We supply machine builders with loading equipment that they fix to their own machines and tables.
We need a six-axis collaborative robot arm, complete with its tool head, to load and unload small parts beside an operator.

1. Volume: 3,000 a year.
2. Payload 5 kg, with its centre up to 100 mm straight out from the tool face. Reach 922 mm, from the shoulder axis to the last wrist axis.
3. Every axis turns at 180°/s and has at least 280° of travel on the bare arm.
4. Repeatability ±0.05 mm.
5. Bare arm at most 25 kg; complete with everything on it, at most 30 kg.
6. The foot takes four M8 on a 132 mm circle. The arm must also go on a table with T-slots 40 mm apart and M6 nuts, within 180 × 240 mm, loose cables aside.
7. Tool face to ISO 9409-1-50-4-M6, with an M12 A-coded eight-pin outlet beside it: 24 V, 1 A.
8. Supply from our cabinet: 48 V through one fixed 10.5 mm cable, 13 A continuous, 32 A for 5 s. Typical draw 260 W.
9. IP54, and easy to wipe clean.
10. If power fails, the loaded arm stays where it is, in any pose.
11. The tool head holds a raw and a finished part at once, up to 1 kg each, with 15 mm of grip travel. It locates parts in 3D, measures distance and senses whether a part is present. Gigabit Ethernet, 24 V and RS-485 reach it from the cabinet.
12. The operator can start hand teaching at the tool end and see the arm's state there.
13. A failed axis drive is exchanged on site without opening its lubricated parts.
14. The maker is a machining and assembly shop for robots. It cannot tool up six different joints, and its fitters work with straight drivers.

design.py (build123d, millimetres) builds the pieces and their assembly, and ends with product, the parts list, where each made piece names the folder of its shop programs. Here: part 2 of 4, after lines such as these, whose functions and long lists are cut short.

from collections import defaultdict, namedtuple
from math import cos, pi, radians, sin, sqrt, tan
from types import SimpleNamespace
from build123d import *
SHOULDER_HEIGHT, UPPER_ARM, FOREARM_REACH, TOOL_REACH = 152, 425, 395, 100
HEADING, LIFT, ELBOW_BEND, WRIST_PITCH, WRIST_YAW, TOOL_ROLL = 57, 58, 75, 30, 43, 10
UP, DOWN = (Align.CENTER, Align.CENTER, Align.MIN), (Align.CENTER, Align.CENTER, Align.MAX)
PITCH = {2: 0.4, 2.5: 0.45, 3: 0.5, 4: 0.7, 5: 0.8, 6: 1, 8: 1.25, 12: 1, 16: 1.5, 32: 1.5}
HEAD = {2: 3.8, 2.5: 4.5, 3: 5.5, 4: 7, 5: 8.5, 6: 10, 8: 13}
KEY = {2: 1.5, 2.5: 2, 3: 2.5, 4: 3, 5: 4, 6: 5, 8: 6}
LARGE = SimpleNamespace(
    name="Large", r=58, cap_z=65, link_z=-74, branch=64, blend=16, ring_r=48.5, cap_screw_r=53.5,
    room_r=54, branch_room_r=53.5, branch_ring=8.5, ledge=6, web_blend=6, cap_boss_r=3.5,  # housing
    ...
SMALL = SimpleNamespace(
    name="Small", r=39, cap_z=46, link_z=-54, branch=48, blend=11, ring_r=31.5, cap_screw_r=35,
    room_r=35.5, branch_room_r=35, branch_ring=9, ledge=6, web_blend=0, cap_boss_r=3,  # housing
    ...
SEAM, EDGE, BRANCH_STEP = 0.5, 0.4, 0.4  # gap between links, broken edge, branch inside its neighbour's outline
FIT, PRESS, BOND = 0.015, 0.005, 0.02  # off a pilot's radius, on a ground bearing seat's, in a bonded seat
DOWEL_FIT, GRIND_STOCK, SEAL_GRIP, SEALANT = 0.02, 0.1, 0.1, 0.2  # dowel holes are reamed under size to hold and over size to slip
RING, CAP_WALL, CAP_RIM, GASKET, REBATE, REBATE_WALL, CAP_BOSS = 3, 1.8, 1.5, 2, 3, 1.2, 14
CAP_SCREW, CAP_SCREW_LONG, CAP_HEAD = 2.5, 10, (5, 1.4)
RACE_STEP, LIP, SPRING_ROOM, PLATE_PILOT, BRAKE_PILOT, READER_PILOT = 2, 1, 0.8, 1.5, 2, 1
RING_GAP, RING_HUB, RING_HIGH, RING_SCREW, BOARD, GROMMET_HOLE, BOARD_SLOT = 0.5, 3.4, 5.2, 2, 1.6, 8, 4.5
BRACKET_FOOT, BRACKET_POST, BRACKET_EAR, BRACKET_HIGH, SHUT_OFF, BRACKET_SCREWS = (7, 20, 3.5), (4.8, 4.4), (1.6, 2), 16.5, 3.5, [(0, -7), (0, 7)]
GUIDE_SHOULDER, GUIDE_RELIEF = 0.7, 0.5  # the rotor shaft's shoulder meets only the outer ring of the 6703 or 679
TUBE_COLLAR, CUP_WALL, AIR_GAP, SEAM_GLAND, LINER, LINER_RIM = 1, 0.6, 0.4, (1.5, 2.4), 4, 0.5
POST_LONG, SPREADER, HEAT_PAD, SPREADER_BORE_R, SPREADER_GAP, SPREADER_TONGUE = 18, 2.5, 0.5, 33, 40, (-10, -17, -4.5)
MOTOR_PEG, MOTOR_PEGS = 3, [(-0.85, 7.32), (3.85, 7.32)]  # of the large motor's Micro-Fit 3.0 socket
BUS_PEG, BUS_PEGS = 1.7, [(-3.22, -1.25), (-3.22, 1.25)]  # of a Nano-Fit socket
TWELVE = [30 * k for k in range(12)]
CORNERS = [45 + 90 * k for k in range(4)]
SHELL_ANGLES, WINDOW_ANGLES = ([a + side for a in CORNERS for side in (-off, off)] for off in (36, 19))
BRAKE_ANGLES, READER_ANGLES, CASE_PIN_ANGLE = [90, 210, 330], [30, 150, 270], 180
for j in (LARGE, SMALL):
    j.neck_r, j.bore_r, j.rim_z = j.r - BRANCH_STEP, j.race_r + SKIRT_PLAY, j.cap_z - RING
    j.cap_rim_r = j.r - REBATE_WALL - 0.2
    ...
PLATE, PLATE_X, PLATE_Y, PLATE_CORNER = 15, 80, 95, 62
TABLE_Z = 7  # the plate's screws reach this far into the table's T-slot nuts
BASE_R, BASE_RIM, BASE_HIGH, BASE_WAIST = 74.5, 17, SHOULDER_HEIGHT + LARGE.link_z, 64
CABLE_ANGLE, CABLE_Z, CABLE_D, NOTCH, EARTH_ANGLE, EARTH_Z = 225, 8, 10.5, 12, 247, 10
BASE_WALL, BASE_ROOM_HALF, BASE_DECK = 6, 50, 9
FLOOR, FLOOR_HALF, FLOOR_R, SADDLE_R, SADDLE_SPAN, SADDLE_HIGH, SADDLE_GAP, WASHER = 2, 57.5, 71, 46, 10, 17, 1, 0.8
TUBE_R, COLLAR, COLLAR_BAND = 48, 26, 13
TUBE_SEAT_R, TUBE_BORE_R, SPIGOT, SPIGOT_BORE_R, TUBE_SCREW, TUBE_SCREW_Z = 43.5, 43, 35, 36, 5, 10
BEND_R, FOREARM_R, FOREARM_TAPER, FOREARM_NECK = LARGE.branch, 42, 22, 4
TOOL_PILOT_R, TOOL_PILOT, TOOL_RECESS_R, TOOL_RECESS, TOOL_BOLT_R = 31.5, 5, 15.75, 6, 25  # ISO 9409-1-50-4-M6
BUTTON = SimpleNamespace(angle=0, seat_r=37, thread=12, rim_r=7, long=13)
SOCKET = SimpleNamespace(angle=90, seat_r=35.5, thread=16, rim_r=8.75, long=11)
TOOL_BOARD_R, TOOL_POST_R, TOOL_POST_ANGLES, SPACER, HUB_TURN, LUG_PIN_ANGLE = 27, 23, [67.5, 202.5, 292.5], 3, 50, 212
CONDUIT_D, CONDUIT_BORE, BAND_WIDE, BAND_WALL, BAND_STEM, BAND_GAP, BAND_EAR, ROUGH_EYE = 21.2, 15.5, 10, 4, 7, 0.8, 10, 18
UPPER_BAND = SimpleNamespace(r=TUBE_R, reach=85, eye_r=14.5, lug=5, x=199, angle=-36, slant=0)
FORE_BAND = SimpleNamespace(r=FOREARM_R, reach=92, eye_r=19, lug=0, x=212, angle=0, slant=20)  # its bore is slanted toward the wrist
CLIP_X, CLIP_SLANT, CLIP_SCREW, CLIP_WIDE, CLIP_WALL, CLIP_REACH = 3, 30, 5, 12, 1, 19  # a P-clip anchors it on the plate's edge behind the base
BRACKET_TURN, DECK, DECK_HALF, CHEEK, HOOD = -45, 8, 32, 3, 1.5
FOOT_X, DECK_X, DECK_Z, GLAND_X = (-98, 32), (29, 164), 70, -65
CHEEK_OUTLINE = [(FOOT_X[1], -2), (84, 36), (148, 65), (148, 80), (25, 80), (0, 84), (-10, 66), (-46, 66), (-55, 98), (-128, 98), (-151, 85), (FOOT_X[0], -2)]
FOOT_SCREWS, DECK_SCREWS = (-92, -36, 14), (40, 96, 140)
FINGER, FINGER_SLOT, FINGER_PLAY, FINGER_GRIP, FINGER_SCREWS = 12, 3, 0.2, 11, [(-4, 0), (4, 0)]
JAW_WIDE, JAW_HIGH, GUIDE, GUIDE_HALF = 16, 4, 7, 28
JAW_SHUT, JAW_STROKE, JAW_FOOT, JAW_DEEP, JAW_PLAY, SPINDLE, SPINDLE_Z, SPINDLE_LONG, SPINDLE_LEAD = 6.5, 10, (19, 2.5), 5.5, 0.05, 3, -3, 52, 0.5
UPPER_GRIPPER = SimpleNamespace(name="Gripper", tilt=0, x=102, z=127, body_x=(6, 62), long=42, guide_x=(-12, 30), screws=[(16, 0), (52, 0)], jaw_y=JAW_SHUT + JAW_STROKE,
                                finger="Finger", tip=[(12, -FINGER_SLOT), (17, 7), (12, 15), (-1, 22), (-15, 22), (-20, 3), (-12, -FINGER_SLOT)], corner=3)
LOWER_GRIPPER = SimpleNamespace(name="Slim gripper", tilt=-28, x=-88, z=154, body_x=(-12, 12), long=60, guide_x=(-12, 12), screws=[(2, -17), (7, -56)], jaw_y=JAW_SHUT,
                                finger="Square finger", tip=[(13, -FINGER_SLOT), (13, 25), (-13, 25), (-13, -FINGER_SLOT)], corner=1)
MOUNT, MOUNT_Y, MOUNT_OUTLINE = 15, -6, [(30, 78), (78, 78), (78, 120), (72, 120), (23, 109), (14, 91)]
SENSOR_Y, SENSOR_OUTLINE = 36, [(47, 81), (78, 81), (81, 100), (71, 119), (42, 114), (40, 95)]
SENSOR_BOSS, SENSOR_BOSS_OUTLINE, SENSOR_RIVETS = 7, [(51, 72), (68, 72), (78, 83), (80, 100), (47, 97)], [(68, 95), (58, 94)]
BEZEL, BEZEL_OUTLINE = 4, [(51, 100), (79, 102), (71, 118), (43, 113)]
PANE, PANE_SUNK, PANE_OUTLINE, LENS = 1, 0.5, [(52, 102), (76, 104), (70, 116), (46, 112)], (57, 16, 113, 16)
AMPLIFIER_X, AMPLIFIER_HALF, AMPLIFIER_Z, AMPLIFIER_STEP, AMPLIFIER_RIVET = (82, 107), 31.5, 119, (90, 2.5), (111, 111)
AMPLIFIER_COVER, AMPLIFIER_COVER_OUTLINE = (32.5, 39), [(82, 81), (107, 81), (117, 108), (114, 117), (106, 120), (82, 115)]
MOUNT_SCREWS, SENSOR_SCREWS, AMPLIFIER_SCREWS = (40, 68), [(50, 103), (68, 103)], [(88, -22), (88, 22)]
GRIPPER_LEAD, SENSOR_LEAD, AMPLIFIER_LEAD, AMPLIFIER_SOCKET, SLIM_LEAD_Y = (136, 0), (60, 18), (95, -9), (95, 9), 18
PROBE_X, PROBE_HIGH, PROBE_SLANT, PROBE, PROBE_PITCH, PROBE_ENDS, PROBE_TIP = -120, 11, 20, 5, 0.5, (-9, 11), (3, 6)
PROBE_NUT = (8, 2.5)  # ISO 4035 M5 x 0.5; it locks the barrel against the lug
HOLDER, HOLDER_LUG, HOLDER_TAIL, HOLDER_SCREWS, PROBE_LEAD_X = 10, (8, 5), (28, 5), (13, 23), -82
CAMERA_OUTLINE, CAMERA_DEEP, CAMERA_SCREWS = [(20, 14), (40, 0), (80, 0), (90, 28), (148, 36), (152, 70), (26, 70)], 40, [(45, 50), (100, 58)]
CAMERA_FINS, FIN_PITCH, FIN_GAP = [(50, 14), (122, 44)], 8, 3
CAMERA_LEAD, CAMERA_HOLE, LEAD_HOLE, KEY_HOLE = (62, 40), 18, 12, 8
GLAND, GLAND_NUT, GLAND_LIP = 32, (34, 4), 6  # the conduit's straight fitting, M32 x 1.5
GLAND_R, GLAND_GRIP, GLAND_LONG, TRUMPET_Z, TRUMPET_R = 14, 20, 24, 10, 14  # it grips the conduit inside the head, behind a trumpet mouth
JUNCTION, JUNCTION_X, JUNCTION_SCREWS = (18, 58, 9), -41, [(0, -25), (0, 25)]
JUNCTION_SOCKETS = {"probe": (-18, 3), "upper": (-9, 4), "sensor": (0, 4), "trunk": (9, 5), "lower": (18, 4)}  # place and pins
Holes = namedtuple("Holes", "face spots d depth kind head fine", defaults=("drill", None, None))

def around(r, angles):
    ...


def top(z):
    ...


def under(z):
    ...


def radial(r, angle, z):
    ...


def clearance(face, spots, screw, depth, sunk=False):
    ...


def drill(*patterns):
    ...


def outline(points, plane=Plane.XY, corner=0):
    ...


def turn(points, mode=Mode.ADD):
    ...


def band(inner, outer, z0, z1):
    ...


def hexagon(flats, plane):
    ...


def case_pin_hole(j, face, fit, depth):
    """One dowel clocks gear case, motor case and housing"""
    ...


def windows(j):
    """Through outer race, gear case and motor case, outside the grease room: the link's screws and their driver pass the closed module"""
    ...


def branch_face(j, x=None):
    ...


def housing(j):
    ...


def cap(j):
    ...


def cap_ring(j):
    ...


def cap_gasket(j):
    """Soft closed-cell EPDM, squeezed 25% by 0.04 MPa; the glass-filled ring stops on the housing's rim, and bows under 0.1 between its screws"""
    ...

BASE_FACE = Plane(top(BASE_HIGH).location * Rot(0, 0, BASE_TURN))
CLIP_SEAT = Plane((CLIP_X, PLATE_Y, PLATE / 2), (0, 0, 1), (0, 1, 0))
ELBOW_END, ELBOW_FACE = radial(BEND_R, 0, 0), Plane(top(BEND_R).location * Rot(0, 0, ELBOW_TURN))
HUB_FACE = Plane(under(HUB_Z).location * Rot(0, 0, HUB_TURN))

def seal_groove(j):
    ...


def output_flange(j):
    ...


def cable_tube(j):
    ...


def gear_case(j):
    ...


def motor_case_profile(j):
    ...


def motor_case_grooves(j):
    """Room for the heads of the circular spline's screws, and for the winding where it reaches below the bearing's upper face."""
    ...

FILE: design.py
def motor_case_holes(j):
    face, through = top(j.ledge_z), j.ledge_z - j.split_z + 0.5
    return [clearance(face, around(j.case_screw_r, CORNERS + SHELL_ANGLES), j.case_screw, through), case_pin_hole(j, face, DOWEL_FIT, through),
            Holes(face, around(j.case_screw_r, CORNERS), HEAD[j.case_screw] + 1, j.case_screw + 0.2, "flat"), Holes(top(j.case_z), around(j.post_r, CORNERS), j.post, 7, "tap")]


def lead_notch(j, z):
    """The motor's leads lie in it while the housing goes on."""
    with BuildSketch(top(z), mode=Mode.PRIVATE) as sketch, PolarLocations(j.lead_r + j.lead_slot / 2, 1, j.lead_angle):
        SlotCenterToCenter(j.lead_slot, j.lead_slot)
    return sketch.sketch


def motor_case(j):
    with BuildPart() as part:
        turn(motor_case_profile(j))
        for groove in motor_case_grooves(j):
            turn(band(*groove), Mode.SUBTRACT)
        extrude(lead_notch(j, j.stack_z[1]), j.case_z - j.stack_z[1], mode=Mode.SUBTRACT)
        windows(j)
        drill(*motor_case_holes(j))
    return part.part


def rear_plate_profile(j):
    seat, boss, low, roof, rim = j.bearing[1] / 2, j.gap_r + 0.8, j.case_z - PLATE_PILOT, j.rear_z + j.bearing[2] + SPRING_ROOM, j.case_r - 0.2
    return [(seat, j.rear_z, EDGE), (boss, j.rear_z), (boss, low), (j.stator_r, low, EDGE), (j.stator_r, j.case_z), (rim, j.case_z),
            (rim, j.plate_z, EDGE), (j.brake_r + FIT, j.plate_z, EDGE), (j.brake_r + FIT, j.brake_z), (seat - 1.8, j.brake_z), (seat - 1.8, roof), (seat, roof)]


def rear_plate_holes(j):
    face, thick = top(j.plate_z), j.plate_z - j.case_z
    return [Holes(face, around(j.post_r, CORNERS), j.post + 0.2, thick + 0.5), Holes(top(j.brake_z), around(j.brake_screw_r, BRAKE_ANGLES), j.brake_screw, thick + 0.5, "tap"),
            Holes(face, [(j.bracket_x + x, y) for x, y in BRACKET_SCREWS], 2.5, thick + 1, "tap")]


def rear_plate(j):
    with BuildPart() as part:
        turn(rear_plate_profile(j))
        extrude(lead_notch(j, j.rear_z), j.plate_z - j.rear_z, mode=Mode.SUBTRACT)
        drill(*rear_plate_holes(j))
    return part.part


def rotor_shaft_profile(j, stock=0):
    bore, journal, collar, guide = j.tube_r + 0.5, j.bearing[0] / 2 + PRESS + stock, j.front_z + j.bearing[2], j.guide[1] / 2 - PRESS - stock
    relief, floor = j.guide[1] / 2 - GUIDE_SHOULDER, j.guide_z - GUIDE_RELIEF
    return [(bore, j.shaft_z), (journal, j.shaft_z, EDGE), (journal, collar), (j.shoulder_r, collar, 0.7), (j.shoulder_r, j.stack_z[0]), (j.seat_r - BOND, j.stack_z[0]),
            (j.seat_r - BOND, j.rear_z, 0.3), (journal, j.rear_z), (journal, j.encoder_z, 0.3), (j.ring_seat_r - FIT, j.encoder_z), (j.ring_seat_r - FIT, j.shaft_end_z, 0.3),
            (guide, j.shaft_end_z, 0.3), (guide, j.guide_z), (relief, j.guide_z), (relief, floor), (bore, floor)]


def rotor_shaft_holes(j):
    engaged = j.wave_z[0] + j.wave_screw_long - j.shaft_z
    return [Holes(under(j.shaft_z), around(j.wave_screw_r, CORNERS), j.wave_screw, engaged + 1.5 * PITCH[j.wave_screw], "tap")]


def rotor_shaft(j):
    with BuildPart() as part:
        turn(rotor_shaft_profile(j))
        with Locations(top(j.brake_z)), PolarLocations(j.flats / 2 + 2, 2):
            Box(4, j.flats, 2 * j.brake, align=UP, mode=Mode.SUBTRACT)
        drill(*rotor_shaft_holes(j))
    return part.part


def board_outline(j):
    """Notches let the branch cable and the leads of encoder and brake come up; by the slot the board comes off its bus cable."""
    with BuildSketch(mode=Mode.PRIVATE) as sketch:
        Circle(j.board_r)
        with PolarLocations(j.notch_r + 10, 3, -90, 270):
            RectangleRounded(20, 12, 2, mode=Mode.SUBTRACT)
        Circle(GROMMET_HOLE / 2, mode=Mode.SUBTRACT)
        Rectangle(j.board_r, BOARD_SLOT, align=(Align.MIN, Align.CENTER), mode=Mode.SUBTRACT)
    return sketch.sketch


def peg_holes(j):
    (x, y), d, pegs = (j.motor_socket, MOTOR_PEG, MOTOR_PEGS) if j is LARGE else ((j.shaft_sockets[0].x, j.shaft_sockets[0].y), BUS_PEG, BUS_PEGS)
    return Holes(top(BOARD), [(x + dx, y + dy) for dx, dy in pegs], d, BOARD)


def drive_board(j):
    with BuildPart() as part:
        extrude(board_outline(j), BOARD)
        drill(Holes(top(BOARD), around(j.post_r, CORNERS), j.post + 0.2, BOARD), peg_holes(j))
    return part.part


def spreader_outline():
    """An open ring on the four standoffs, with a tongue under the large board's transistors."""
    j, (tip, y0, y1) = LARGE, SPREADER_TONGUE
    with BuildSketch(mode=Mode.PRIVATE) as sketch:
        add(board_outline(j))
        Circle(SPREADER_BORE_R, mode=Mode.SUBTRACT)
        Rectangle(j.r, SPREADER_GAP, align=(Align.MIN, Align.CENTER), mode=Mode.SUBTRACT)
        with Locations((tip, y0)):
            Rectangle(j.notch_r + tip, y1 - y0, align=(Align.MAX, Align.MIN))
        fillet([v for v in sketch.vertices() if abs(v.X) > 7], 2)
        with Locations(*around(j.post_r, CORNERS)):
            Circle(j.post / 2 + 0.1, mode=Mode.SUBTRACT)
    return sketch.sketch


def make_heat_spreader():
    with BuildPart() as part:
        extrude(spreader_outline(), SPREADER)
    return part.part


def make_heat_pad():  # insulating, heat-conducting silicone on glass cloth
    with BuildPart() as part:
        extrude(spreader_outline(), HEAT_PAD)
    return part.part


def make_tool_board():
    with BuildPart() as part:
        turn(band(GROMMET_HOLE / 2, TOOL_BOARD_R, 0, BOARD))
        drill(Holes(top(BOARD), around(TOOL_POST_R, TOOL_POST_ANGLES), 2.7, BOARD), peg_holes(SMALL))
    return part.part


def bracket_post():
    """Post and head as one block, whose faces lean as steel that shuts on steel must."""
    with BuildPart(mode=Mode.PRIVATE) as post:
        with BuildSketch():
            Rectangle(BRACKET_POST[0], BRACKET_POST[1] + 2 * (BRACKET_EAR[0] + (BRACKET_HIGH - BRACKET_EAR[1]) * tan(radians(SHUT_OFF))))
        extrude(amount=BRACKET_HIGH, taper=SHUT_OFF)
    return post.part


def bracket_windows():
    """Through them the mould reaches the underside of the post's head."""
    post, neck, high = bracket_post(), BRACKET_POST[1] / 2, BRACKET_HIGH - BRACKET_EAR[1]
    with BuildPart(mode=Mode.PRIVATE) as windows:
        extrude(outline([(neck - 0.3, 0), (3 * neck, 0), (3 * neck, high), (neck, high)], Plane.YZ), BRACKET_POST[0], both=True)
        mirror(about=Plane.XZ)
        add(post, mode=Mode.INTERSECT)
    return windows.part


def make_cable_bracket():
    """The cable tie lies round the post, under its head."""
    (long, wide, foot), post, windows = BRACKET_FOOT, bracket_post(), bracket_windows()
    with BuildPart() as part:
        with BuildSketch():
            RectangleRounded(long, wide, 2)
        extrude(amount=foot, taper=1)
        add(post)
        add(windows, mode=Mode.SUBTRACT)
        drill(Holes(top(foot), BRACKET_SCREWS, 2.7, foot))
    return part.part


# ---------------------------------------------------------------- bought units of a joint module
def outer_race_holes(j):
    return [Holes(top(j.race_z[1] - RACE_STEP), around(j.case_screw_r, CORNERS + SHELL_ANGLES), j.case_screw, j.race_z[1] - RACE_STEP - j.race_z[0], "tap")]


def raceway(j, side):
    r, middle, half = j.race_pitch_r + 0.05 * side, sum(j.race_z) / 2, j.roller * 0.7
    return [(r, middle + half), (r + half, middle), (r, middle - half), (r, j.race_z[0])]


def outer_race(j):
    (z0, z1), way, pilot = j.race_z, raceway(j, 1), j.race_pilot_r - FIT
    with BuildPart() as part:
        turn([*way, (j.race_r, z0, EDGE), (j.race_r, z1 - RACE_STEP), (pilot, z1 - RACE_STEP), (pilot, z1, 0.5), (way[0][0], z1)])
        windows(j)
        drill(*outer_race_holes(j))
    return part.part


def inner_race(j):
    (z0, z1), way, dish = j.race_z, raceway(j, -1), j.cup_r + 1.5
    with BuildPart() as part:
        turn([*way, (j.race_bore_r, z0, 0.5), (j.race_bore_r, j.cup_z), (dish, j.cup_z), (dish, z1, EDGE), (way[0][0], z1)])
        drill(clearance(top(j.cup_z), around(j.cup_screw_r, j.cup_angles), j.cup_screw, j.cup_z - z0))
    return part.part


def flexspline(j):
    z, bore, rim = j.cup_z, j.race_bore_r, j.spline_z[1] - 0.5
    with BuildPart() as part:
        turn([(bore, z, 0.3), (j.cup_boss_r, z), (j.cup_boss_r, z + 1), (j.cup_r + CUP_WALL, z + 1, 0.6),
              (j.cup_r + CUP_WALL, rim), (j.cup_r, rim), (j.cup_r, z + 1 + CUP_WALL), (j.cup_boss_r, z + 1 + CUP_WALL), (j.cup_boss_r, z + j.cup_boss), (bore, z + j.cup_boss)])
        drill(clearance(top(z + j.cup_boss), around(j.cup_screw_r, j.cup_angles), j.cup_screw, j.cup_boss))
    return part.part


def circular_spline(j):
    (z0, z1), bore = j.spline_z, j.cup_r + CUP_WALL + 0.1
    with BuildPart() as part:
        turn([(bore, z0), (j.spline_r - FIT, z0, 0.5), (j.spline_r - FIT, z1, EDGE), (bore, z1)])
        drill(clearance(top(z1), around(j.spline_screw_r, j.spline_angles), j.spline_screw, z1 - z0))
    return part.part


def wave_generator(j):
    (z0, z1), bore, rim, socket = j.wave_z, j.tube_r + 0.5, j.cup_r - 0.1, j.bearing[0] / 2 + FIT
    seal, stop = j.tube_seal[1] / 2, j.hub_z + j.tube_seal[2]
    with BuildPart() as part:
        turn([(bore, z0), (seal - 0.6, z0), (seal - 0.6, stop), (seal, stop), (seal, j.hub_z, EDGE), (seal + 1.5, j.hub_z), (seal + 1.5, z0),
              (rim, z0, EDGE), (rim, z1, EDGE), (socket, z1, EDGE), (socket, j.shaft_z), (bore, j.shaft_z)])
        for z in (z0, z1 - 1):
            turn(band(0.8 * rim, 0.93 * rim, z, z + 1), Mode.SUBTRACT)
        drill(Holes(under(z0), around(j.wave_screw_r, CORNERS), j.wave_screw + 0.2, z1 - z0))
    return part.part


def stator(j):
    (z0, z1), inner, outer = j.stack_z, j.gap_r + 1.2, j.stator_r - 1.5
    with BuildPart() as part:
        turn([(j.gap_r, z0), (inner, z0), (inner, z0 - j.winding, 1), (outer, z0 - j.winding, 1), (outer, z0), (j.stator_r, z0, 0.5), (j.stator_r, z1),
              (outer, z1), (outer, z1 + j.winding), (inner, z1 + j.winding, 1), (inner, z1), (j.gap_r, z1)])
        with Locations(top(z0)), PolarLocations(j.gap_r, 12):
            Box(2, 1.5, z1 - z0, align=UP, mode=Mode.SUBTRACT)
    return part.part


def rotor(j):
    (z0, z1), rim = j.stack_z, j.gap_r - AIR_GAP
    with BuildPart() as part:
        turn([(j.seat_r, z0, 0.5), (rim, z0), (rim, z1), (j.seat_r, z1)])
        with Locations(top(z0)), PolarLocations(rim, 10):
            Box(3, 1.2, z1 - z0, align=UP, mode=Mode.SUBTRACT)
    return part.part


def brake_holes(j):
    return [Holes(top(j.brake), around(j.brake_screw_r, READER_ANGLES), 2, 5, "tap")]


def brake(j):
    with BuildPart() as part:
        turn(band(j.bearing[0] / 2 + 0.6, j.brake_r, 0, j.brake))
        turn(band(0, j.disc_r + 0.5, 1, 4.2), Mode.SUBTRACT)
        turn(band(0, j.reader_pilot_r + FIT, j.brake - READER_PILOT, j.brake), Mode.SUBTRACT)
        with Locations((4, 0.8 - j.case_r, 4)):  # hand release: with the cap off, a screwdriver presses it through the board's notch
            Box(4, j.case_r - j.brake_r + 1, 1.5, align=(Align.CENTER, Align.MIN, Align.MIN))
        drill(clearance(top(j.brake), around(j.brake_screw_r, BRAKE_ANGLES), j.brake_screw, j.brake, sunk=True), *brake_holes(j))
    return part.part


def brake_disc(j):
    with BuildPart() as part:
        turn(band(0, j.disc_r, 1.1, 4.1))
        with BuildSketch():
            Circle(j.bearing[0] / 2 + 0.03)
            Rectangle(j.flats + 0.06, 2 * j.flats, mode=Mode.INTERSECT)
        extrude(amount=j.brake, mode=Mode.SUBTRACT)
    return part.part


def motor_ring_screw(j):
    return Holes(radial(j.track_r[1], 90, j.encoder_z + RING_HUB / 2), [(0, 0)], RING_SCREW, j.track_r[1] - j.ring_seat_r + 0.2, "tap")


def motor_ring(j):
    (inner, outer), face = j.track_r, j.encoder_z + RING_HIGH
    with BuildPart() as part:
        turn([(j.ring_seat_r, j.encoder_z), (outer, j.encoder_z), (outer, face), (inner + 0.5, face), (inner + 0.5, j.shaft_end_z), (j.ring_seat_r, j.shaft_end_z)])
        drill(motor_ring_screw(j))
    return part.part


def output_ring_screw(j):
    return Holes(radial(j.tube_r + RING_SCREW, 90, j.encoder_z + RING_HIGH + RING_HUB / 2), [(0, 0)], RING_SCREW, RING_SCREW + 0.2, "tap")


def output_ring(j):
    """It stands on the inner ring of the tube's bearing."""
    hub, foot, face = j.tube_r + RING_SCREW, j.tube_r + 0.7, j.encoder_z + RING_HIGH
    with BuildPart() as part:
        turn([(j.tube_r, j.shaft_end_z), (foot, j.shaft_end_z), (foot, j.output_ring_z), (j.track_r[0], j.output_ring_z), (j.track_r[0], face),
              (hub, face), (hub, face + RING_HUB), (j.tube_r, face + RING_HUB)])
        drill(output_ring_screw(j))
    return part.part


def encoder_reader(j):
    roof, bore, room, spigot = j.reader_z - j.brake_z - j.brake, j.tube_r + RING_SCREW + RING_GAP, j.track_r[1] + RING_GAP, 0.1 - READER_PILOT
    with BuildPart() as part:
        turn([(room, spigot), (j.reader_pilot_r, spigot, 0.2), (j.reader_pilot_r, 0), (j.brake_r, 0), (j.brake_r, roof + BOARD), (bore, roof + BOARD), (bore, roof), (room, roof)])
        drill(clearance(top(roof + BOARD), around(j.brake_screw_r, READER_ANGLES), 2, roof + BOARD, sunk=True))
    return part.part


def shaft_seal(bore, outside, wide):
    lip, rim = bore / 2 - SEAL_GRIP, outside / 2 + SEAL_GRIP
    with BuildPart() as part:
        turn([(rim - 1, 0), (rim, 0), (rim, wide, 0.5), (lip + 1, wide), (lip, 1), (lip + 0.9, 0.6), (lip + 1.7, wide - 1), (rim - 1, wide - 1)])
    return part.part


def seam_seal(j):
    """Stretched into its groove; the thin, greased lip points to the seam."""
    heel, low, high = seal_groove(j)
    lip = j.bore_r + SEAL_GRIP
    with BuildPart() as part:
        turn([(heel, low), (heel + 0.5, low), (heel + 0.5, high - 1), (lip - 0.4, low + 0.2), (lip, low + 0.4), (heel + 1, high - 0.2), (heel, high - 0.2)])
    return part.part


def tube_liner(j):
    seat = j.liner_r + BOND
    with BuildPart() as part:
        turn([(j.tube_bore_r, -LINER_RIM, 0.4), (j.race_bore_r, -LINER_RIM), (j.race_bore_r, 0), (seat, 0), (seat, LINER - 0.2, 0.3), (j.tube_bore_r, LINER - 0.2)])
    return part.part


def sleeve(inner, outer, high):
    with BuildPart() as part:
        turn(band(inner, outer, 0, high))
    return part.part


def bearing_ring(seat, track, wide):
    with BuildPart() as part:
        turn([(seat, 0, 0.3), (seat, wide, 0.3), (track, wide), (track, 0.65 * wide), (track + wide / 4, wide / 2), (track, 0.35 * wide), (track, 0)])
    return part.part


def inner_ring(bore, outside, wide):
    return bearing_ring(bore / 2, bore / 2 + 0.16 * (outside - bore), wide)


def outer_ring(bore, outside, wide):
    return bearing_ring(outside / 2, bore / 2 + 0.16 * (outside - bore) + 0.06, wide)


def wave_spring(j):
    return sleeve(j.bearing[1] / 2 - 1.7, j.bearing[1] / 2 - 0.3, SPRING_ROOM)


def standoff(j):
    with BuildPart() as part:
        extrude(hexagon(j.post_flats, Plane.XY), POST_LONG, dir=(0, 0, 1))
        Cylinder(j.post / 2, j.post_stud, align=DOWN)
        drill(Holes(top(POST_LONG), [(0, 0)], j.post, 7, "tap"))
    return part.part


def grommet(j):
    waist = GROMMET_HOLE / 2
    with BuildPart() as part:
        turn([(j.grommet / 2, -1, 0.5), (waist + 1, -1), (waist + 1, 0), (waist, 0), (waist, BOARD), (waist + 1, BOARD), (waist + 1, BOARD + 1), (j.grommet / 2, BOARD + 1, 0.5)])
    return part.part


# ---------------------------------------------------------------- standard parts and fittings
def screw(d, long, head="cap"):
    sunk = 0.62 * d
    crown = {"cap": [(d / 2, 0), (HEAD[d] / 2, 0), (HEAD[d] / 2, d, d / 10), (0, d)], "sunk": [(d / 2, -sunk), (d / 2 + sunk, 0), (0, 0)],
             "button": [(d / 2, 0), (0.94 * d, 0), (0.94 * d, 0.1 * d), (0.75 * d, 0.38 * d), (0.4 * d, 0.56 * d), (0, 0.56 * d)]}[head]
    with BuildPart() as part:
        turn([(0, -long), (d / 2, -long), *crown])
        extrude(hexagon(KEY[d] if head == "cap" else 0.62 * d, top(crown[-1][1])), d / 2.2, dir=(0, 0, -1), mode=Mode.SUBTRACT)
    return part.part


def set_screw(d, long):
    with BuildPart() as part:
        turn([(0, -long), (d / 2, -long, 0.12 * d), (d / 2, 0), (0, 0)])
        extrude(hexagon(0.45 * d, Plane.XY), 0.4 * long, dir=(0, 0, -1), mode=Mode.SUBTRACT)
    return part.part


def dowel(d, long):
    with BuildPart() as part:
        turn([(0, 0), (d / 2, 0, d / 10), (d / 2, long, d / 10), (0, long)])
    return part.part


def make_nut():
    with BuildPart() as part:
        extrude(hexagon(5.5, Plane.XY), 2.4, dir=(0, 0, 1))
        Cylinder(2.7, 4, align=UP)
        Hole(1.5)
    return part.part


def port_body(p):
    return [(0, -p.long), (p.thread / 2, -p.long), (p.thread / 2, 0), (p.rim_r, 0)]


def make_teach_button():
    with BuildPart() as part:
        turn([*port_body(BUTTON), (BUTTON.rim_r, 2, 0.6), (4.8, 2), (4.8, 1), (4.2, 1), (4.2, 2, 0.3), (0, 2)])
    return part.part


SOCKET_THREAD = Holes(top(1.5), [(0, 0)], 12, 8)  # M12 A-coded, IEC 61076-2-101


def make_tool_socket():
    mouth, r = SOCKET_THREAD.face.origin.Z, SOCKET_THREAD.d / 2
    floor = mouth - SOCKET_THREAD.depth
    with BuildPart() as part:
        turn([*port_body(SOCKET), (SOCKET.rim_r, mouth, 0.4), (r, mouth), (r, floor), (4.1, floor), (4.1, mouth - 0.5), (0, mouth - 0.5)])
        drill(Holes(top(mouth), [(0, 0), *around(2.75, range(30, 360, 50))], 0.9, 7), Holes(top(mouth), [(4.1, 0)], 1.6, 7))
    return part.part


def make_socket_cap():
    mouth, r = SOCKET_THREAD.face.origin.Z, SOCKET_THREAD.d / 2
    with BuildPart() as part:
        turn([(0, mouth), (4.4, mouth), (4.4, mouth - 6), (r, mouth - 6, 0.5), (r, mouth), (7.5, mouth), (7.5, mouth + 2.5, 0.6), (0, mouth + 2.5)])
        extrude(hexagon(8, top(mouth + 2.5)), 1.7, dir=(0, 0, -1), mode=Mode.SUBTRACT)
    return part.part


def make_outlet_grommet():
    with BuildPart() as part:
        with BuildSketch(radial(BASE_R - 1, 0, 0)):
            SlotCenterToCenter(2 * CABLE_Z, NOTCH + 2 * SEAL_GRIP)
            with Locations((CABLE_Z, 0)):
                Circle(CABLE_D / 2 - SEAL_GRIP, mode=Mode.SUBTRACT)
        extrude(amount=-BASE_WALL)
        split(bisect_by=Plane.XY)
        Cylinder(FLOOR_R, FLOOR, align=UP, mode=Mode.SUBTRACT)
    return part.part


def clamp_half(low, high):
    """The cable lies between saddle and clamp; a gap is left when the nuts have squeezed its jacket"""
    with BuildPart() as part:
        with Locations((0, 0, low)):
            Box(8, 2 * SADDLE_SPAN + 8, high - low, align=UP)
        with Locations((0, 0, CABLE_Z - FLOOR)):
            Cylinder(CABLE_D / 2 - 0.2, 8, rotation=(0, 90, 0), mode=Mode.SUBTRACT)
        drill(clearance(top(high), [(0, -SADDLE_SPAN), (0, SADDLE_SPAN)], 3, high))
    return part.part


def make_cable_saddle():
    return clamp_half(0, CABLE_Z - FLOOR - SADDLE_GAP / 2)


def make_saddle_clamp():
    return clamp_half(CABLE_Z - FLOOR + SADDLE_GAP / 2, SADDLE_HIGH)


# ---------------------------------------------------------------- dress pack
def band_outline(b, bore=CONDUIT_D):
    with BuildSketch(mode=Mode.PRIVATE) as sketch:
        Circle(b.r + BAND_WALL)
        with Locations((b.reach, 0)):
            Circle(b.eye_r)
            Rectangle(b.reach + b.r + BAND_WALL + BAND_EAR, 2 * (BAND_GAP + BAND_STEM), align=(Align.MAX, Align.CENTER))
            if b.lug:
                Rectangle(b.eye_r + b.lug, 2 * (BAND_GAP + BAND_STEM), align=(Align.MIN, Align.CENTER))
            Circle(bore / 2, mode=Mode.SUBTRACT)
        Circle(b.r, mode=Mode.SUBTRACT)
        with Locations((0, BAND_GAP)):
            Rectangle(300, 100, align=(Align.CENTER, Align.MIN), mode=Mode.INTERSECT)
    return sketch.sketch


def band_holes(b):
    ear, eye = b.r + BAND_WALL + BAND_EAR / 2, b.eye_r + b.lug - 3.5 if b.lug else -b.eye_r - BAND_EAR / 2
    return clearance(Plane((0, BAND_GAP + BAND_STEM, 0), (1, 0, 0), (0, 1, 0)), [(-ear, 0), (ear, 0), (b.reach + eye, 0)], 3, BAND_STEM + 1)


def band_eye(b):
    return Pos(b.reach, 0, 0) * Rot(-b.slant, 0, 0)


def band_half(b):
    with BuildPart() as part:
        extrude(band_outline(b, ROUGH_EYE), BAND_WIDE / 2, both=True)
        with Locations(band_eye(b)):
            Cylinder(CONDUIT_D / 2, 3 * BAND_WIDE, mode=Mode.SUBTRACT)
        drill(band_holes(b))
    return part.part


CLIP_EYE = Plane((CLIP_REACH, 0, CONDUIT_D / 2 + CLIP_WALL), (1, 0, 0), (0, -1, 0))


def make_conduit_clip():
    with BuildPart() as part:
        Box(CLIP_REACH, CLIP_WIDE, 2 * CLIP_WALL, align=(Align.MIN, Align.CENTER, Align.MIN))
        Cylinder(CLIP_WIDE / 2, 2 * CLIP_WALL, align=UP)
        with Locations(CLIP_EYE):
            Cylinder(CONDUIT_D / 2 + CLIP_WALL, CLIP_WIDE)
            Cylinder(CONDUIT_D / 2, CLIP_WIDE, mode=Mode.SUBTRACT)
        drill(clearance(top(2 * CLIP_WALL), [(0, 0)], CLIP_SCREW, 2 * CLIP_WALL))
    return part.part


def make_conduit_fitting():
    (flats, high), r = GLAND_NUT, CONDUIT_D / 2
    with BuildPart() as part:
        turn([(0, -GLAND_LIP), (GLAND / 2, -GLAND_LIP, 0.8), (GLAND / 2, DECK), (GLAND_R, DECK), (GLAND_R, GLAND_LONG, 0.8), (0, GLAND_LONG)])
        extrude(hexagon(flats, Plane.XY), high, dir=(0, 0, -1))
        with BuildSketch(Plane.XZ):
            with BuildLine():
                TangentArc((r, TRUMPET_Z), (TRUMPET_R, -GLAND_LIP), tangent=(0, -1))
                Polyline((TRUMPET_R, -GLAND_LIP), (0, -GLAND_LIP), (0, GLAND_LONG), (r, GLAND_LONG), (r, TRUMPET_Z))
            make_face()
        revolve(axis=Axis.Z, mode=Mode.SUBTRACT)
    return part.part


# ---------------------------------------------------------------- tools
def side(y):
    """A face along the bracket; on the -y side its own x and y are the bracket's x and z."""
    return Plane((0, y, 0), (1, 0, 0), (0, 1 if y > 0 else -1, 0))


def slab(points, y0, y1, corner=0, mode=Mode.ADD):
    """An outline in x and z, from y0 to y1."""
    extrude(outline(points, Plane.XZ.offset(-y0), corner), y1 - y0, dir=(0, 1, 0), mode=mode)


def side_holes(spots, depth=9):
    return [Holes(side(way * DECK_HALF), [(x, -way * z) for x, z in spots], 4, depth, "tap") for way in (-1, 1)]

FOOT_SPOTS, DECK_SPOTS = [(x, DECK / 2) for x in FOOT_SCREWS], [(x, DECK_Z + DECK / 2) for x in DECK_SCREWS]
for g in (UPPER_GRIPPER, LOWER_GRIPPER):
    g.place = Rot(0, g.tilt, 0) * Pos(g.x, 0, g.z)
CHEEK_SPOTS = FOOT_SPOTS + DECK_SPOTS + [tuple((LOWER_GRIPPER.place * Pos(x, 0, z)).position)[::2] for x, z in LOWER_GRIPPER.screws]


def tool_foot_holes():  # ISO 9409-1-50-4-M6
    return [clearance(under(0), around(TOOL_BOLT_R, [a + BRACKET_TURN for a in CORNERS]), 6, DECK + 0.5),
            Holes(under(0), around(TOOL_BOLT_R, [BRACKET_TURN]), 6 - DOWEL_FIT, DECK + 0.5, "ream"), Holes(under(0), [(GLAND_X, 0)], GLAND, DECK + 3, "tap"),
            Holes(under(0), [(JUNCTION_X + x, y) for x, y in JUNCTION_SCREWS], 3, DECK + 1, "tap")]


def make_tool_foot():
    with BuildPart() as part:
        with Locations((sum(FOOT_X) / 2, 0)):
            Box(FOOT_X[1] - FOOT_X[0], 2 * DECK_HALF, DECK, align=UP)
        turn([(0, -3), (TOOL_RECESS_R - FIT, -3, EDGE), (TOOL_RECESS_R - FIT, 0), (0, 0)])
        drill(*tool_foot_holes(), *side_holes(FOOT_SPOTS))
    return part.part


def tool_deck_holes():
    spots = [*((UPPER_GRIPPER.x + x, y) for x, y in UPPER_GRIPPER.screws), *mount_holes()[0].spots, *AMPLIFIER_SCREWS]
    leads = [(x, -y) for x, y in (GRIPPER_LEAD, SENSOR_LEAD, AMPLIFIER_LEAD, AMPLIFIER_SOCKET)]
    return [clearance(under(DECK_Z), spots, 4, DECK + 0.5), Holes(under(DECK_Z), leads, LEAD_HOLE, DECK + 0.5)]


def make_tool_deck():
    with BuildPart() as part:
        with Locations((sum(DECK_X) / 2, 0, DECK_Z)):
            Box(DECK_X[1] - DECK_X[0], 2 * DECK_HALF, DECK, align=UP)
        drill(*tool_deck_holes(), *side_holes(DECK_SPOTS))
    return part.part


def cheek_holes():
    return [clearance(top(CHEEK), [*CHEEK_SPOTS, *CAMERA_SCREWS], 4, CHEEK), Holes(top(CHEEK), [CAMERA_LEAD], CAMERA_HOLE, CHEEK)]


def make_tool_cheek():
    with BuildPart() as part:
        extrude(outline(CHEEK_OUTLINE, corner=2), CHEEK, dir=(0, 0, 1))
        drill(*cheek_holes())
    return part.part


HOOD_LINE = [(21, 77.7), (0.4, 82.5), (-9.4, 65), (-46.8, 65), (-55.8, 97), (-127, 97)]  # middle of the sheet
HOOD_Z = HOOD_LINE[-1][1] + HOOD / 2
KEY_SLOT = (5, 12)  # before and behind the first bend


def hood_holes():
    return [clearance(top(HOOD_Z), [(PROBE_X + x, 0) for x in HOLDER_SCREWS], 3, HOOD), Holes(top(HOOD_Z), [(PROBE_LEAD_X, 0)], GROMMET_HOLE, HOOD)]


def make_tool_hood():
    """A hole and two slots let a straight key reach the flange's screws, so that the head comes off whole."""
    before, corner, behind = (Vector(*p) for p in HOOD_LINE[:3])
    ends = [corner + (p - corner).normalized() * long for p, long in zip((before, behind), KEY_SLOT)]
    with BuildPart() as part:
        with BuildSketch(Plane.XZ):
            with BuildLine():
                FilletPolyline(*HOOD_LINE, radius=1.5 * HOOD)
            trace(line_width=HOOD)
        extrude(amount=DECK_HALF, both=True)
        with BuildSketch(*(Plane.XZ.offset(y) for y in (-TOOL_BOLT_R, TOOL_BOLT_R))):
            with BuildLine():
                FilletPolyline(ends[0], corner, ends[1], radius=1.5 * HOOD)
            trace(line_width=2 * HOOD)
        extrude(amount=KEY_HOLE / 2, both=True, mode=Mode.SUBTRACT)
        drill(Holes(top(HOOD_LINE[2][1] + HOOD), [(-TOOL_BOLT_R, 0)], KEY_HOLE, 2 * HOOD), *hood_holes())
    return part.part


def make_junction_block():
    with BuildPart() as part:
        Box(*JUNCTION, align=UP)
        for y, pins in JUNCTION_SOCKETS.values():
            with Locations((0, y, JUNCTION[2])):
                Box(2.5 * (pins + 1), 5.9, 5, align=DOWN, mode=Mode.SUBTRACT)  # JST XH
        drill(clearance(top(JUNCTION[2]), JUNCTION_SCREWS, 3, JUNCTION[2]))
    return part.part


def gripper_holes(g):
    """The upper gripper stands on the deck; the slim one lies between the cheeks."""
    return side_holes(g.screws) if g is LOWER_GRIPPER else [Holes(under(-GUIDE - g.long), g.screws, 4, 10, "tap")]


def spindle_room(play, mode=Mode.SUBTRACT):
    with Locations((0, 0, SPINDLE_Z)):
        Cylinder(SPINDLE / 2 + play, SPINDLE_LONG + 2 * play, rotation=(90, 0, 0), mode=mode)


def jaw_slide(long, play, mode):
    """The T-shaped foot of a jaw, or its slot in the guide"""
    with Locations((0, 0, -JAW_DEEP - play)):
        Box(JAW_FOOT[0] + 2 * play, long, JAW_FOOT[1] + 2 * play, align=UP, mode=mode)
        Box(JAW_WIDE + 2 * play, long, JAW_DEEP + JAW_HIGH, align=UP, mode=mode)


def gripper(g):
    with BuildPart() as part:
        slab(band(*g.body_x, -GUIDE - g.long, -GUIDE), -DECK_HALF, DECK_HALF)
        chamfer(part.edges().filter_by(Axis.Z), 2)
        slab(band(*g.guide_x, -GUIDE, 0), -GUIDE_HALF, GUIDE_HALF)
        with GridLocations(0, 2 * JAW_SHUT + JAW_STROKE, 1, 2):
            jaw_slide(FINGER + JAW_STROKE, JAW_PLAY, Mode.SUBTRACT)
        spindle_room(JAW_PLAY)
        drill(*gripper_holes(g))
    return part.part


def gripper_spindle():
    """Right-hand thread in one jaw and left-hand in the other, so that both close on the middle"""
    with BuildPart() as part:
        spindle_room(0, Mode.ADD)
    return part.part


def jaw_holes():
    return Holes(top(JAW_HIGH), FINGER_SCREWS, 3, 6, "tap")


def gripper_jaw():
    with BuildPart() as part:
        jaw_slide(FINGER, 0, Mode.ADD)
        chamfer(part.edges().filter_by(Axis.Y).group_by(Axis.Z)[-1], EDGE)
        spindle_room(JAW_PLAY)
        drill(jaw_holes())
    return part.part


def finger_holes(g):
    tip = max(z for _, z in g.tip)
    return [clearance(under(0), FINGER_SCREWS, 3, FINGER_GRIP + 1), Holes(top(tip), FINGER_SCREWS, HEAD[3] + 0.5, tip - FINGER_GRIP, "mark")]


def finger(g):
    with BuildPart() as part:
        slab(g.tip, -FINGER / 2, FINGER / 2, g.corner)
        Box(JAW_WIDE + FINGER_PLAY, FINGER, FINGER_SLOT, align=DOWN, mode=Mode.SUBTRACT)  # the slot sits over the jaw
        drill(*finger_holes(g))
    return part.part


def make_finger():
    return finger(UPPER_GRIPPER)


def make_square_finger():
    return finger(LOWER_GRIPPER)


def mount_holes():
    return [Holes(under(DECK_Z + DECK), [(x, MOUNT / 2 - MOUNT_Y) for x in MOUNT_SCREWS], 4, 10, "tap"), clearance(side(MOUNT_Y - MOUNT), SENSOR_SCREWS, 3, MOUNT + 0.5)]


def make_sensor_mount():
    with BuildPart() as part:
        slab(MOUNT_OUTLINE, MOUNT_Y - MOUNT, MOUNT_Y, 2)
        drill(*mount_holes())
    return part.part


def case_screws(y, spots):
    """The sunk heads of a bought unit's own screws."""
    drill(Holes(side(y), [(x, -z) for x, z in spots], 1.5, 2, "drill", (4, 0.8)))


def sensor_holes():
    return [Holes(side(MOUNT_Y), SENSOR_SCREWS, 3, 12, "tap")]


def make_laser_sensor():
    face, (x, y, z, d) = SENSOR_Y + BEZEL, LENS
    with BuildPart() as part:
        slab(SENSOR_BOSS_OUTLINE, SENSOR_Y, SENSOR_Y + SENSOR_BOSS, 5)
        chamfer(part.edges().group_by(Axis.Y)[-1], 1)
        slab(SENSOR_OUTLINE, MOUNT_Y, SENSOR_Y, 1)
        slab(BEZEL_OUTLINE, SENSOR_Y, face, 1)
        slab(PANE_OUTLINE, face - PANE_SUNK - PANE, face, mode=Mode.SUBTRACT)
        with Locations((x, y, z)):
            Cylinder(d / 2, d, align=UP, mode=Mode.SUBTRACT)
        case_screws(SENSOR_Y + SENSOR_BOSS, SENSOR_RIVETS)
        drill(*sensor_holes())
    return part.part


def make_sensor_window():
    face = SENSOR_Y + BEZEL - PANE_SUNK
    with BuildPart() as part:
        slab(PANE_OUTLINE, face - PANE, face)
    return part.part


def amplifier_holes():
    return [Holes(under(DECK_Z + DECK), AMPLIFIER_SCREWS, 4, 10, "tap")]


def make_sensor_amplifier():
    (back, front), (step_z, step), low = AMPLIFIER_COVER, AMPLIFIER_STEP, AMPLIFIER_COVER_OUTLINE[0][1]
    with BuildPart() as part:
        slab(band(*AMPLIFIER_X, DECK_Z + DECK, AMPLIFIER_Z), -AMPLIFIER_HALF, AMPLIFIER_HALF, 2)
        slab(band(*AMPLIFIER_X, low, AMPLIFIER_Z), AMPLIFIER_HALF, back, 2)
        slab(AMPLIFIER_COVER_OUTLINE, back, front, 2)
        slab(band(0, DECK_X[1], low, step_z), front - step, front, mode=Mode.SUBTRACT)
        with Locations((*AMPLIFIER_SOCKET, DECK_Z + DECK)):
            Box(10, 4.7, 5, align=UP, mode=Mode.SUBTRACT)  # JST PH, four pins
        case_screws(front, [AMPLIFIER_RIVET])
        drill(*amplifier_holes())
    return part.part


PROBE_SEAT = Plane(Pos(0, 0, PROBE_HIGH) * Rot(0, PROBE_SLANT - 90, 0))  # in the holder; z runs along the barrel


def holder_outline():
    """A lug that stands square to the barrel, and a tail that lies on the hood."""
    (thick, over), (tail, high), lean = HOLDER_LUG, HOLDER_TAIL, tan(radians(PROBE_SLANT))
    front, back = (tuple(PROBE_SEAT.from_local_coords((over, 0, z)))[::2] for z in (thick / 2, -thick / 2))
    return [(front[0] - front[1] * lean, 0), (tail, 0), (tail, high), (back[0] - (back[1] - high) * lean, high), back, front]


def holder_holes():  # M5 x 0.5 for the barrel
    return [Holes(under(0), [(x, 0) for x in HOLDER_SCREWS], 3, HOLDER_TAIL[1] + 1, "tap"),
            Holes(PROBE_SEAT.offset(HOLDER_LUG[0] / 2), [(0, 0)], PROBE, HOLDER_LUG[0] + 1, "tap", fine=PROBE_PITCH)]


def make_probe_holder():
    with BuildPart() as part:
        slab(holder_outline(), -HOLDER / 2, HOLDER / 2, 1)
        drill(*holder_holes())
    return part.part


def make_part_probe():
    (rear, nose), (tip, _) = PROBE_ENDS, PROBE_TIP
    with BuildPart() as part:
        turn([(0, rear), (PROBE / 2, rear, EDGE), (PROBE / 2, nose - tip), (tip / 2, nose), (0, nose)])
    return part.part


def make_probe_tip():
    nose, (d, long) = PROBE_ENDS[1], PROBE_TIP
    with BuildPart() as part:
        turn([(0, nose), (d / 2, nose), (d / 2, nose + long, EDGE), (0, nose + long)])
    return part.part


def make_probe_nut():
    flats, high = PROBE_NUT
    with BuildPart() as part:
        extrude(hexagon(flats, Plane.XY), high, dir=(0, 0, 1))
        Hole(PROBE / 2)
    return part.part


def camera_holes():
    return [Holes(Plane.XZ, CAMERA_SCREWS, 4, 9, "tap")]


def make_camera():
    with BuildPart() as part:
        extrude(outline(CAMERA_OUTLINE, Plane.XZ, 2), CAMERA_DEEP, dir=(0, 1, 0))
        for x, floor in CAMERA_FINS:
            with Locations((x, CAMERA_DEEP / 2, floor)), GridLocations(FIN_PITCH, 0, 6, 1):
                Box(FIN_GAP, CAMERA_DEEP, floor, align=DOWN, mode=Mode.SUBTRACT)
        drill(*camera_holes(), Holes(top(CAMERA_OUTLINE[-1][1]), [(x, CAMERA_DEEP / 2) for x in (48, 90, 132)], 20, 1.5))
    return part.part


# ---------------------------------------------------------------- the two sizes
def make_large_housing():
    return housing(LARGE)


def make_small_housing():
    return housing(SMALL)


def make_large_cap():
    return cap(LARGE)


def make_small_cap():
    return cap(SMALL)


def make_large_cap_ring():
    return cap_ring(LARGE)


def make_small_cap_ring():
    return cap_ring(SMALL)


def make_large_cap_gasket():
    return cap_gasket(LARGE)


def make_small_cap_gasket():
    return cap_gasket(SMALL)


def make_large_output_flange():
    return output_flange(LARGE)


def make_small_output_flange():
    return output_flange(SMALL)


def make_large_cable_tube():
    return cable_tube(LARGE)


def make_small_cable_tube():
    return cable_tube(SMALL)


def make_large_gear_case():
    return gear_case(LARGE)


def make_small_gear_case():
    return gear_case(SMALL)


def make_large_motor_case():
    return motor_case(LARGE)


def make_small_motor_case():
    return motor_case(SMALL)


def make_large_rear_plate():
    return rear_plate(LARGE)


def make_small_rear_plate():
    return rear_plate(SMALL)


def make_large_rotor_shaft():
    return rotor_shaft(LARGE)


def make_small_rotor_shaft():
    return rotor_shaft(SMALL)


def make_large_drive_board():
    return drive_board(LARGE)


def make_small_drive_board():
    return drive_board(SMALL)


def make_upper_band_half():
    return band_half(UPPER_BAND)


def make_fore_band_half():
    return band_half(FORE_BAND)


# ---------------------------------------------------------------- frames of the pose
def output_of(j, link):
    """The frame of the module whose output is screwed to that link face."""
    return link * Pos(0, 0, -j.link_z)


def branch_of(j, frame):
    return frame * branch_face(j).location


ACROSS = Pos(0, 0, SMALL.link_z - SMALL.branch) * radial(0, 0, 0).location
TABLE = Pos(0, 0, TABLE_Z)
BASE = TABLE * Pos(0, 0, PLATE)
J1 = BASE * Pos(0, 0, SHOULDER_HEIGHT) * Rot(0, 0, HEADING - 90)
J2 = output_of(LARGE, branch_of(LARGE, J1)) * Rot(0, 0, LIFT - 90)
J3 = J2 * Pos(UPPER_ARM, 0, 0) * Rot(0, 0, 180)
ELBOW = J2 * Pos(UPPER_ARM, 0, LARGE.link_z - BEND_R) * Rot(0, 0, -ELBOW_BEND)
FOREARM = ELBOW * ELBOW_END.location
J4 = ELBOW * Pos(FOREARM_REACH, 0, 0) * Rot(0, 180, 0)
J5 = J4 * Rot(0, 0, WRIST_PITCH) * ACROSS
J6 = J5 * Rot(0, 0, WRIST_YAW) * ACROSS
TOOL = J6 * under(-TOOL_REACH).location * Rot(0, 0, TOOL_ROLL)
BRACKET = TOOL * Rot(0, 0, BRACKET_TURN)
FITTING = BRACKET * Pos(GLAND_X, 0, 0)
PROBE_FOOT = BRACKET * Pos(PROBE_X, 0, HOOD_Z)
CLIP = TABLE * CLIP_SEAT.location * Rot(0, 0, CLIP_SLANT)
OUTLET = BASE * Rot(0, 0, CABLE_ANGLE)
UPPER_CLAMP, FORE_CLAMP = (f * Plane((b.x, 0, 0), (0, 1, 0), (1, 0, 0)).location * Rot(0, 0, b.angle) for f, b in ((J2, UPPER_BAND), (ELBOW, FORE_BAND)))
GRIPPERS, JAWS = {"grip 1": UPPER_GRIPPER, "grip 2": LOWER_GRIPPER}, {"near jaw": 1, "far jaw": -1}

# Each axis: its size, frame, the link face of its output, the bodies of housing and output, its angle from mid-travel, and its half travel.
Module = namedtuple("Module", "name j frame link body driven angle half")
MODULES = [Module("J1", LARGE, J1, BASE * BASE_FACE.location, "shoulder", "base", HEADING - 90, 175),
           Module("J2", LARGE, J2, branch_of(LARGE, J1), "upper arm", "shoulder", LIFT - 90, 175),
           Module("J3", LARGE, J3, ELBOW * ELBOW_FACE.location, "upper arm", "forearm", ELBOW_BEND, 160),
           Module("J4", SMALL, J4, branch_of(SMALL, J5), "forearm", "wrist 1", -WRIST_PITCH, 175),
           Module("J5", SMALL, J5, branch_of(SMALL, J6), "wrist 1", "wrist 2", -WRIST_YAW, 175),
           Module("J6", SMALL, J6, TOOL * HUB_FACE.location, "wrist 2", "tool", TOOL_ROLL, 175)]

# ---------------------------------------------------------------- where each copy goes, and in which order
# Screws are class 12.9, and those in tapped holes are set with threadlocker. "glue" is retaining compound, and on the light ring clear sealant.
# The faces round each gear's grease room are closed with flange sealant.
places, bodies, joins, fitted = defaultdict(list), defaultdict(list, base=[]), [], defaultdict(dict)


def at(frame, *p):
    return [round(v, 3) for v in (frame * Pos(*p)).position]


def way(frame, *v):
    return [round(c, 6) for c in (frame * Pos(*(v or (0, 0, 1)))).position - frame.position]


def lay(piece, place, body):
    places[piece].append(place)
    bodies[body].append(f"{piece}-{len(places[piece])}")
    return bodies[body][-1]


def put(names, frame, travel=150, toward=(0, 0, 1), **more):
    return {"put": [names] if isinstance(names, str) else names, "from": way(frame, *toward), "travel": travel, **more}


def fasten(piece, frame, spots, body, travel=100, **more):
    """Screws or pins at spots of a frame's XY plane, put in along its z."""
    return put([lay(piece, frame * Pos(*p), body) for p in spots], frame, travel, **more)


def pin(piece, long, face, spots, body, host):
    step = fasten(piece, face * Pos(0, 0, -long / 2), spots, body, 30)
    joins.extend([name, host, "press"] for name in step["put"])
    return step


def link_pin(j, face, body, host):
    return pin(f"Dowel {j.dowel}x{j.dowel_long}", j.dowel_long, face, around(j.link_screw_r, [j.dowel_angle]), body, host)


def link_screws(j, face, body):
    return fasten(f"Screw M{j.link_screw}x{j.link_screw_long}", face * Pos(0, 0, j.flange - j.link_screw - 0.2), around(j.link_screw_r, j.link_angles), body, 150)


def fit_bracket(own, frame, body):
    own["bracket"] = lay("Cable bracket", frame, body)
    return [put(own["bracket"], frame), fasten("Screw M2.5x8", frame * Pos(0, 0, BRACKET_FOOT[2]), BRACKET_SCREWS, body)]


def build_joint(m, host):
    """Gear, motor, brake and encoders are built, greased, closed, zeroed and run on the bench. This module is screwed to its link through its windows,
    and the housing goes over it, so that the seams show no screws and a straight driver reaches every one.
    To change it, take off cap, board, cable bracket and housing, lift the brake, turn the windows over the link's screws and undo these eight."""
    j, f, out, own, spin, below = m.j, m.frame, output_of(m.j, m.link), fitted[m.name], f"{m.name} rotor", (0, 0, -1)

    def part(piece, z=0, body=m.body, frame=None):
        own[piece] = lay(f"{j.name} {piece}", (frame or (out if body == m.driven else f)) * Pos(0, 0, z), body)
        return own[piece]

    def screws(d, long, z, r, angles, body=m.body):
        return fasten(f"Screw M{d}x{long}", (out if body == m.driven else f) * Pos(0, 0, z), around(r, angles), body, 150)

    def ring_screw(hole, seat_r, long, body):
        return fasten(f"Set screw M{RING_SCREW}x{long}", f * radial(seat_r - FIT + long, 90, hole.face.origin.Z).location, hole.spots, body, 20)

    output = [{"put": [part("output flange", 0, m.driven)]}, put(part("cable tube", 0, m.driven), f, toward=below),
              put(part("tube liner", j.mouth_z, m.driven), f, toward=below), {"put": [part("seam seal", 0, m.driven)], "in_place": "opened"}]
    shaft = [{"put": [part("rotor shaft", 0, spin)]}, put(part("rotor", 0, spin), f),
             put([part("rear bearing inner", j.rear_z, spin), part("rear bearing outer", j.rear_z)], f),
             put([part("tube bearing inner", j.guide_z, m.driven), part("tube bearing outer", j.guide_z, spin)], f)]
    motor = [{"put": [part("motor case")]}, put([part("front bearing inner", j.front_z, spin), part("front bearing outer", j.front_z)], f), put(part("stator"), f),
             {"group": f"{m.name} shaft", "steps": shaft}, put(f"@{m.name} shaft", f),
             put(part("shaft seal", j.recess_z), f, toward=below),  # after the shaft, so that the press's anvil reaches the bearing's inner ring
             put(part("wave spring", j.rear_z + j.bearing[2]), f), put(part("rear plate"), f),
             fasten(f"{j.name} standoff", f * Pos(0, 0, j.plate_z), around(j.post_r, CORNERS), m.body),
             put(part("wave generator", 0, spin), f, toward=below),
             fasten(f"Screw M{j.wave_screw}x{j.wave_screw_long}", f * under(j.wave_z[0]).location, around(j.wave_screw_r, CORNERS), spin),
             put(part("tube seal", j.hub_z, spin), f, toward=below), put([part("brake", j.brake_z), part("brake disc", j.brake_z, spin)], f),
             screws(j.brake_screw, j.brake_screw_long, j.brake_z + j.brake - j.brake_screw - 0.2, j.brake_screw_r, BRAKE_ANGLES),
             put(part("motor encoder ring", 0, spin), f), ring_screw(motor_ring_screw(j), j.ring_seat_r, 2 * RING_SCREW, spin)]
    module = [*output, put([part("output bearing inner", 0, m.driven), part("output bearing outer")], f), put(part("gear case"), f),
              pin("Dowel {}x{}".format(*j.case_pin), j.case_pin[1], f * Pos(0, 0, (j.split_z + j.ledge_z) / 2), around(j.case_screw_r, [CASE_PIN_ANGLE]), m.body, own["gear case"]),
              put(part("flexspline", 0, m.driven), f),
              screws(j.cup_screw, j.cup_screw_long, j.cup_z + j.cup_boss, j.cup_screw_r, j.cup_angles, m.driven), put(part("circular spline"), f),
              screws(j.spline_screw, j.spline_screw_long, j.spline_z[1], j.spline_screw_r, j.spline_angles),
              {"group": f"{m.name} motor", "steps": motor}, put(f"@{m.name} motor", f), screws(j.case_screw, j.case_screw_long, j.ledge_z - j.case_screw - 0.2, j.case_screw_r, CORNERS),
              put(part("output encoder ring", 0, m.driven, f), f), ring_screw(output_ring_screw(j), j.tube_r + FIT - PRESS, RING_SCREW, m.driven),
              put(part("encoder reader", j.brake_z + j.brake), f), screws(2, 8, j.reader_z + BOARD - 2.2, j.brake_screw_r, READER_ANGLES)]
    steps = [link_pin(j, m.link, m.driven, host), {"group": f"{m.name} module", "steps": module}, put(f"@{m.name} module", f), link_screws(j, m.link, m.driven),
             put(part("housing"), f), screws(j.case_screw, j.shell_screw_long, j.ledge_z + j.ledge, j.case_screw_r, SHELL_ANGLES),
             *fit_bracket(own, f * Pos(j.bracket_x, 0, j.plate_z), m.body)]
    joins.extend([own[a], own[b], how] for a, b, how in [
        ("cable tube", "output flange", "glue"), ("rotor", "rotor shaft", "glue"), ("stator", "motor case", "glue"), ("shaft seal", "motor case", "press"),
        ("front bearing outer", "motor case", "glue"), ("front bearing inner", "rotor shaft", "press"), ("rear bearing inner", "rotor shaft", "press"),
        ("tube bearing outer", "rotor shaft", "press"), ("tube seal", "wave generator", "press"), ("tube liner", "cable tube", "press")])
    return steps


def fit_board(m):
    """The boards go in once the bus lies in the arm. A large board sheds its heat through pad, spreader and standoffs."""
    j, own, seat = m.j, fitted[m.name], m.frame * Pos(0, 0, m.j.board_z)
    own["drive board"], own["grommet"] = lay(f"{j.name} drive board", seat, m.body), lay(f"{j.name} grommet", seat, m.body)
    cooling = [put(lay(piece, seat * Pos(0, 0, -z), m.body), seat, 30) for piece, z in (("Heat spreader", SPREADER + HEAT_PAD), ("Heat pad", HEAT_PAD)) if j is LARGE]
    return [*cooling, put(own["drive board"], seat, 30), put(own["grommet"], seat, 30),
            fasten(f"Screw M{j.post}x{10 if cooling else 6}", seat * Pos(0, 0, BOARD), around(j.post_r, CORNERS), m.body, 30)]


def close_joint(m):
    j, f = m.j, m.frame
    return [put(lay(f"{j.name} cap gasket", f * Pos(0, 0, j.rim_z - REBATE), m.body), f, 20), put(lay(f"{j.name} cap", f, m.body), f, 20),
            put(lay(f"{j.name} cap ring", f, m.body), f, 20),
            fasten("Cap screw", f * Pos(0, 0, j.cap_z - CAP_HEAD[1]), around(j.cap_screw_r, CORNERS), m.body, 20)]


def tube_end(m):
    face = branch_of(LARGE, m.frame)
    return [link_pin(LARGE, face, m.body, fitted[m.name]["housing"]), put(lay("Tube flange", face, m.body), face), link_screws(LARGE, face, m.body)]


def tube_screws(m, collar):
    face = branch_of(LARGE, m.frame)
    return [fasten("Tube screw", face * radial(TUBE_R - 0.05, a, LARGE.flange + TUBE_SCREW_Z).location, [(0, 0)], m.body, 20,
                   aside={collar: way(face, 0, 0, 2 * COLLAR)}) for a in TWELVE]
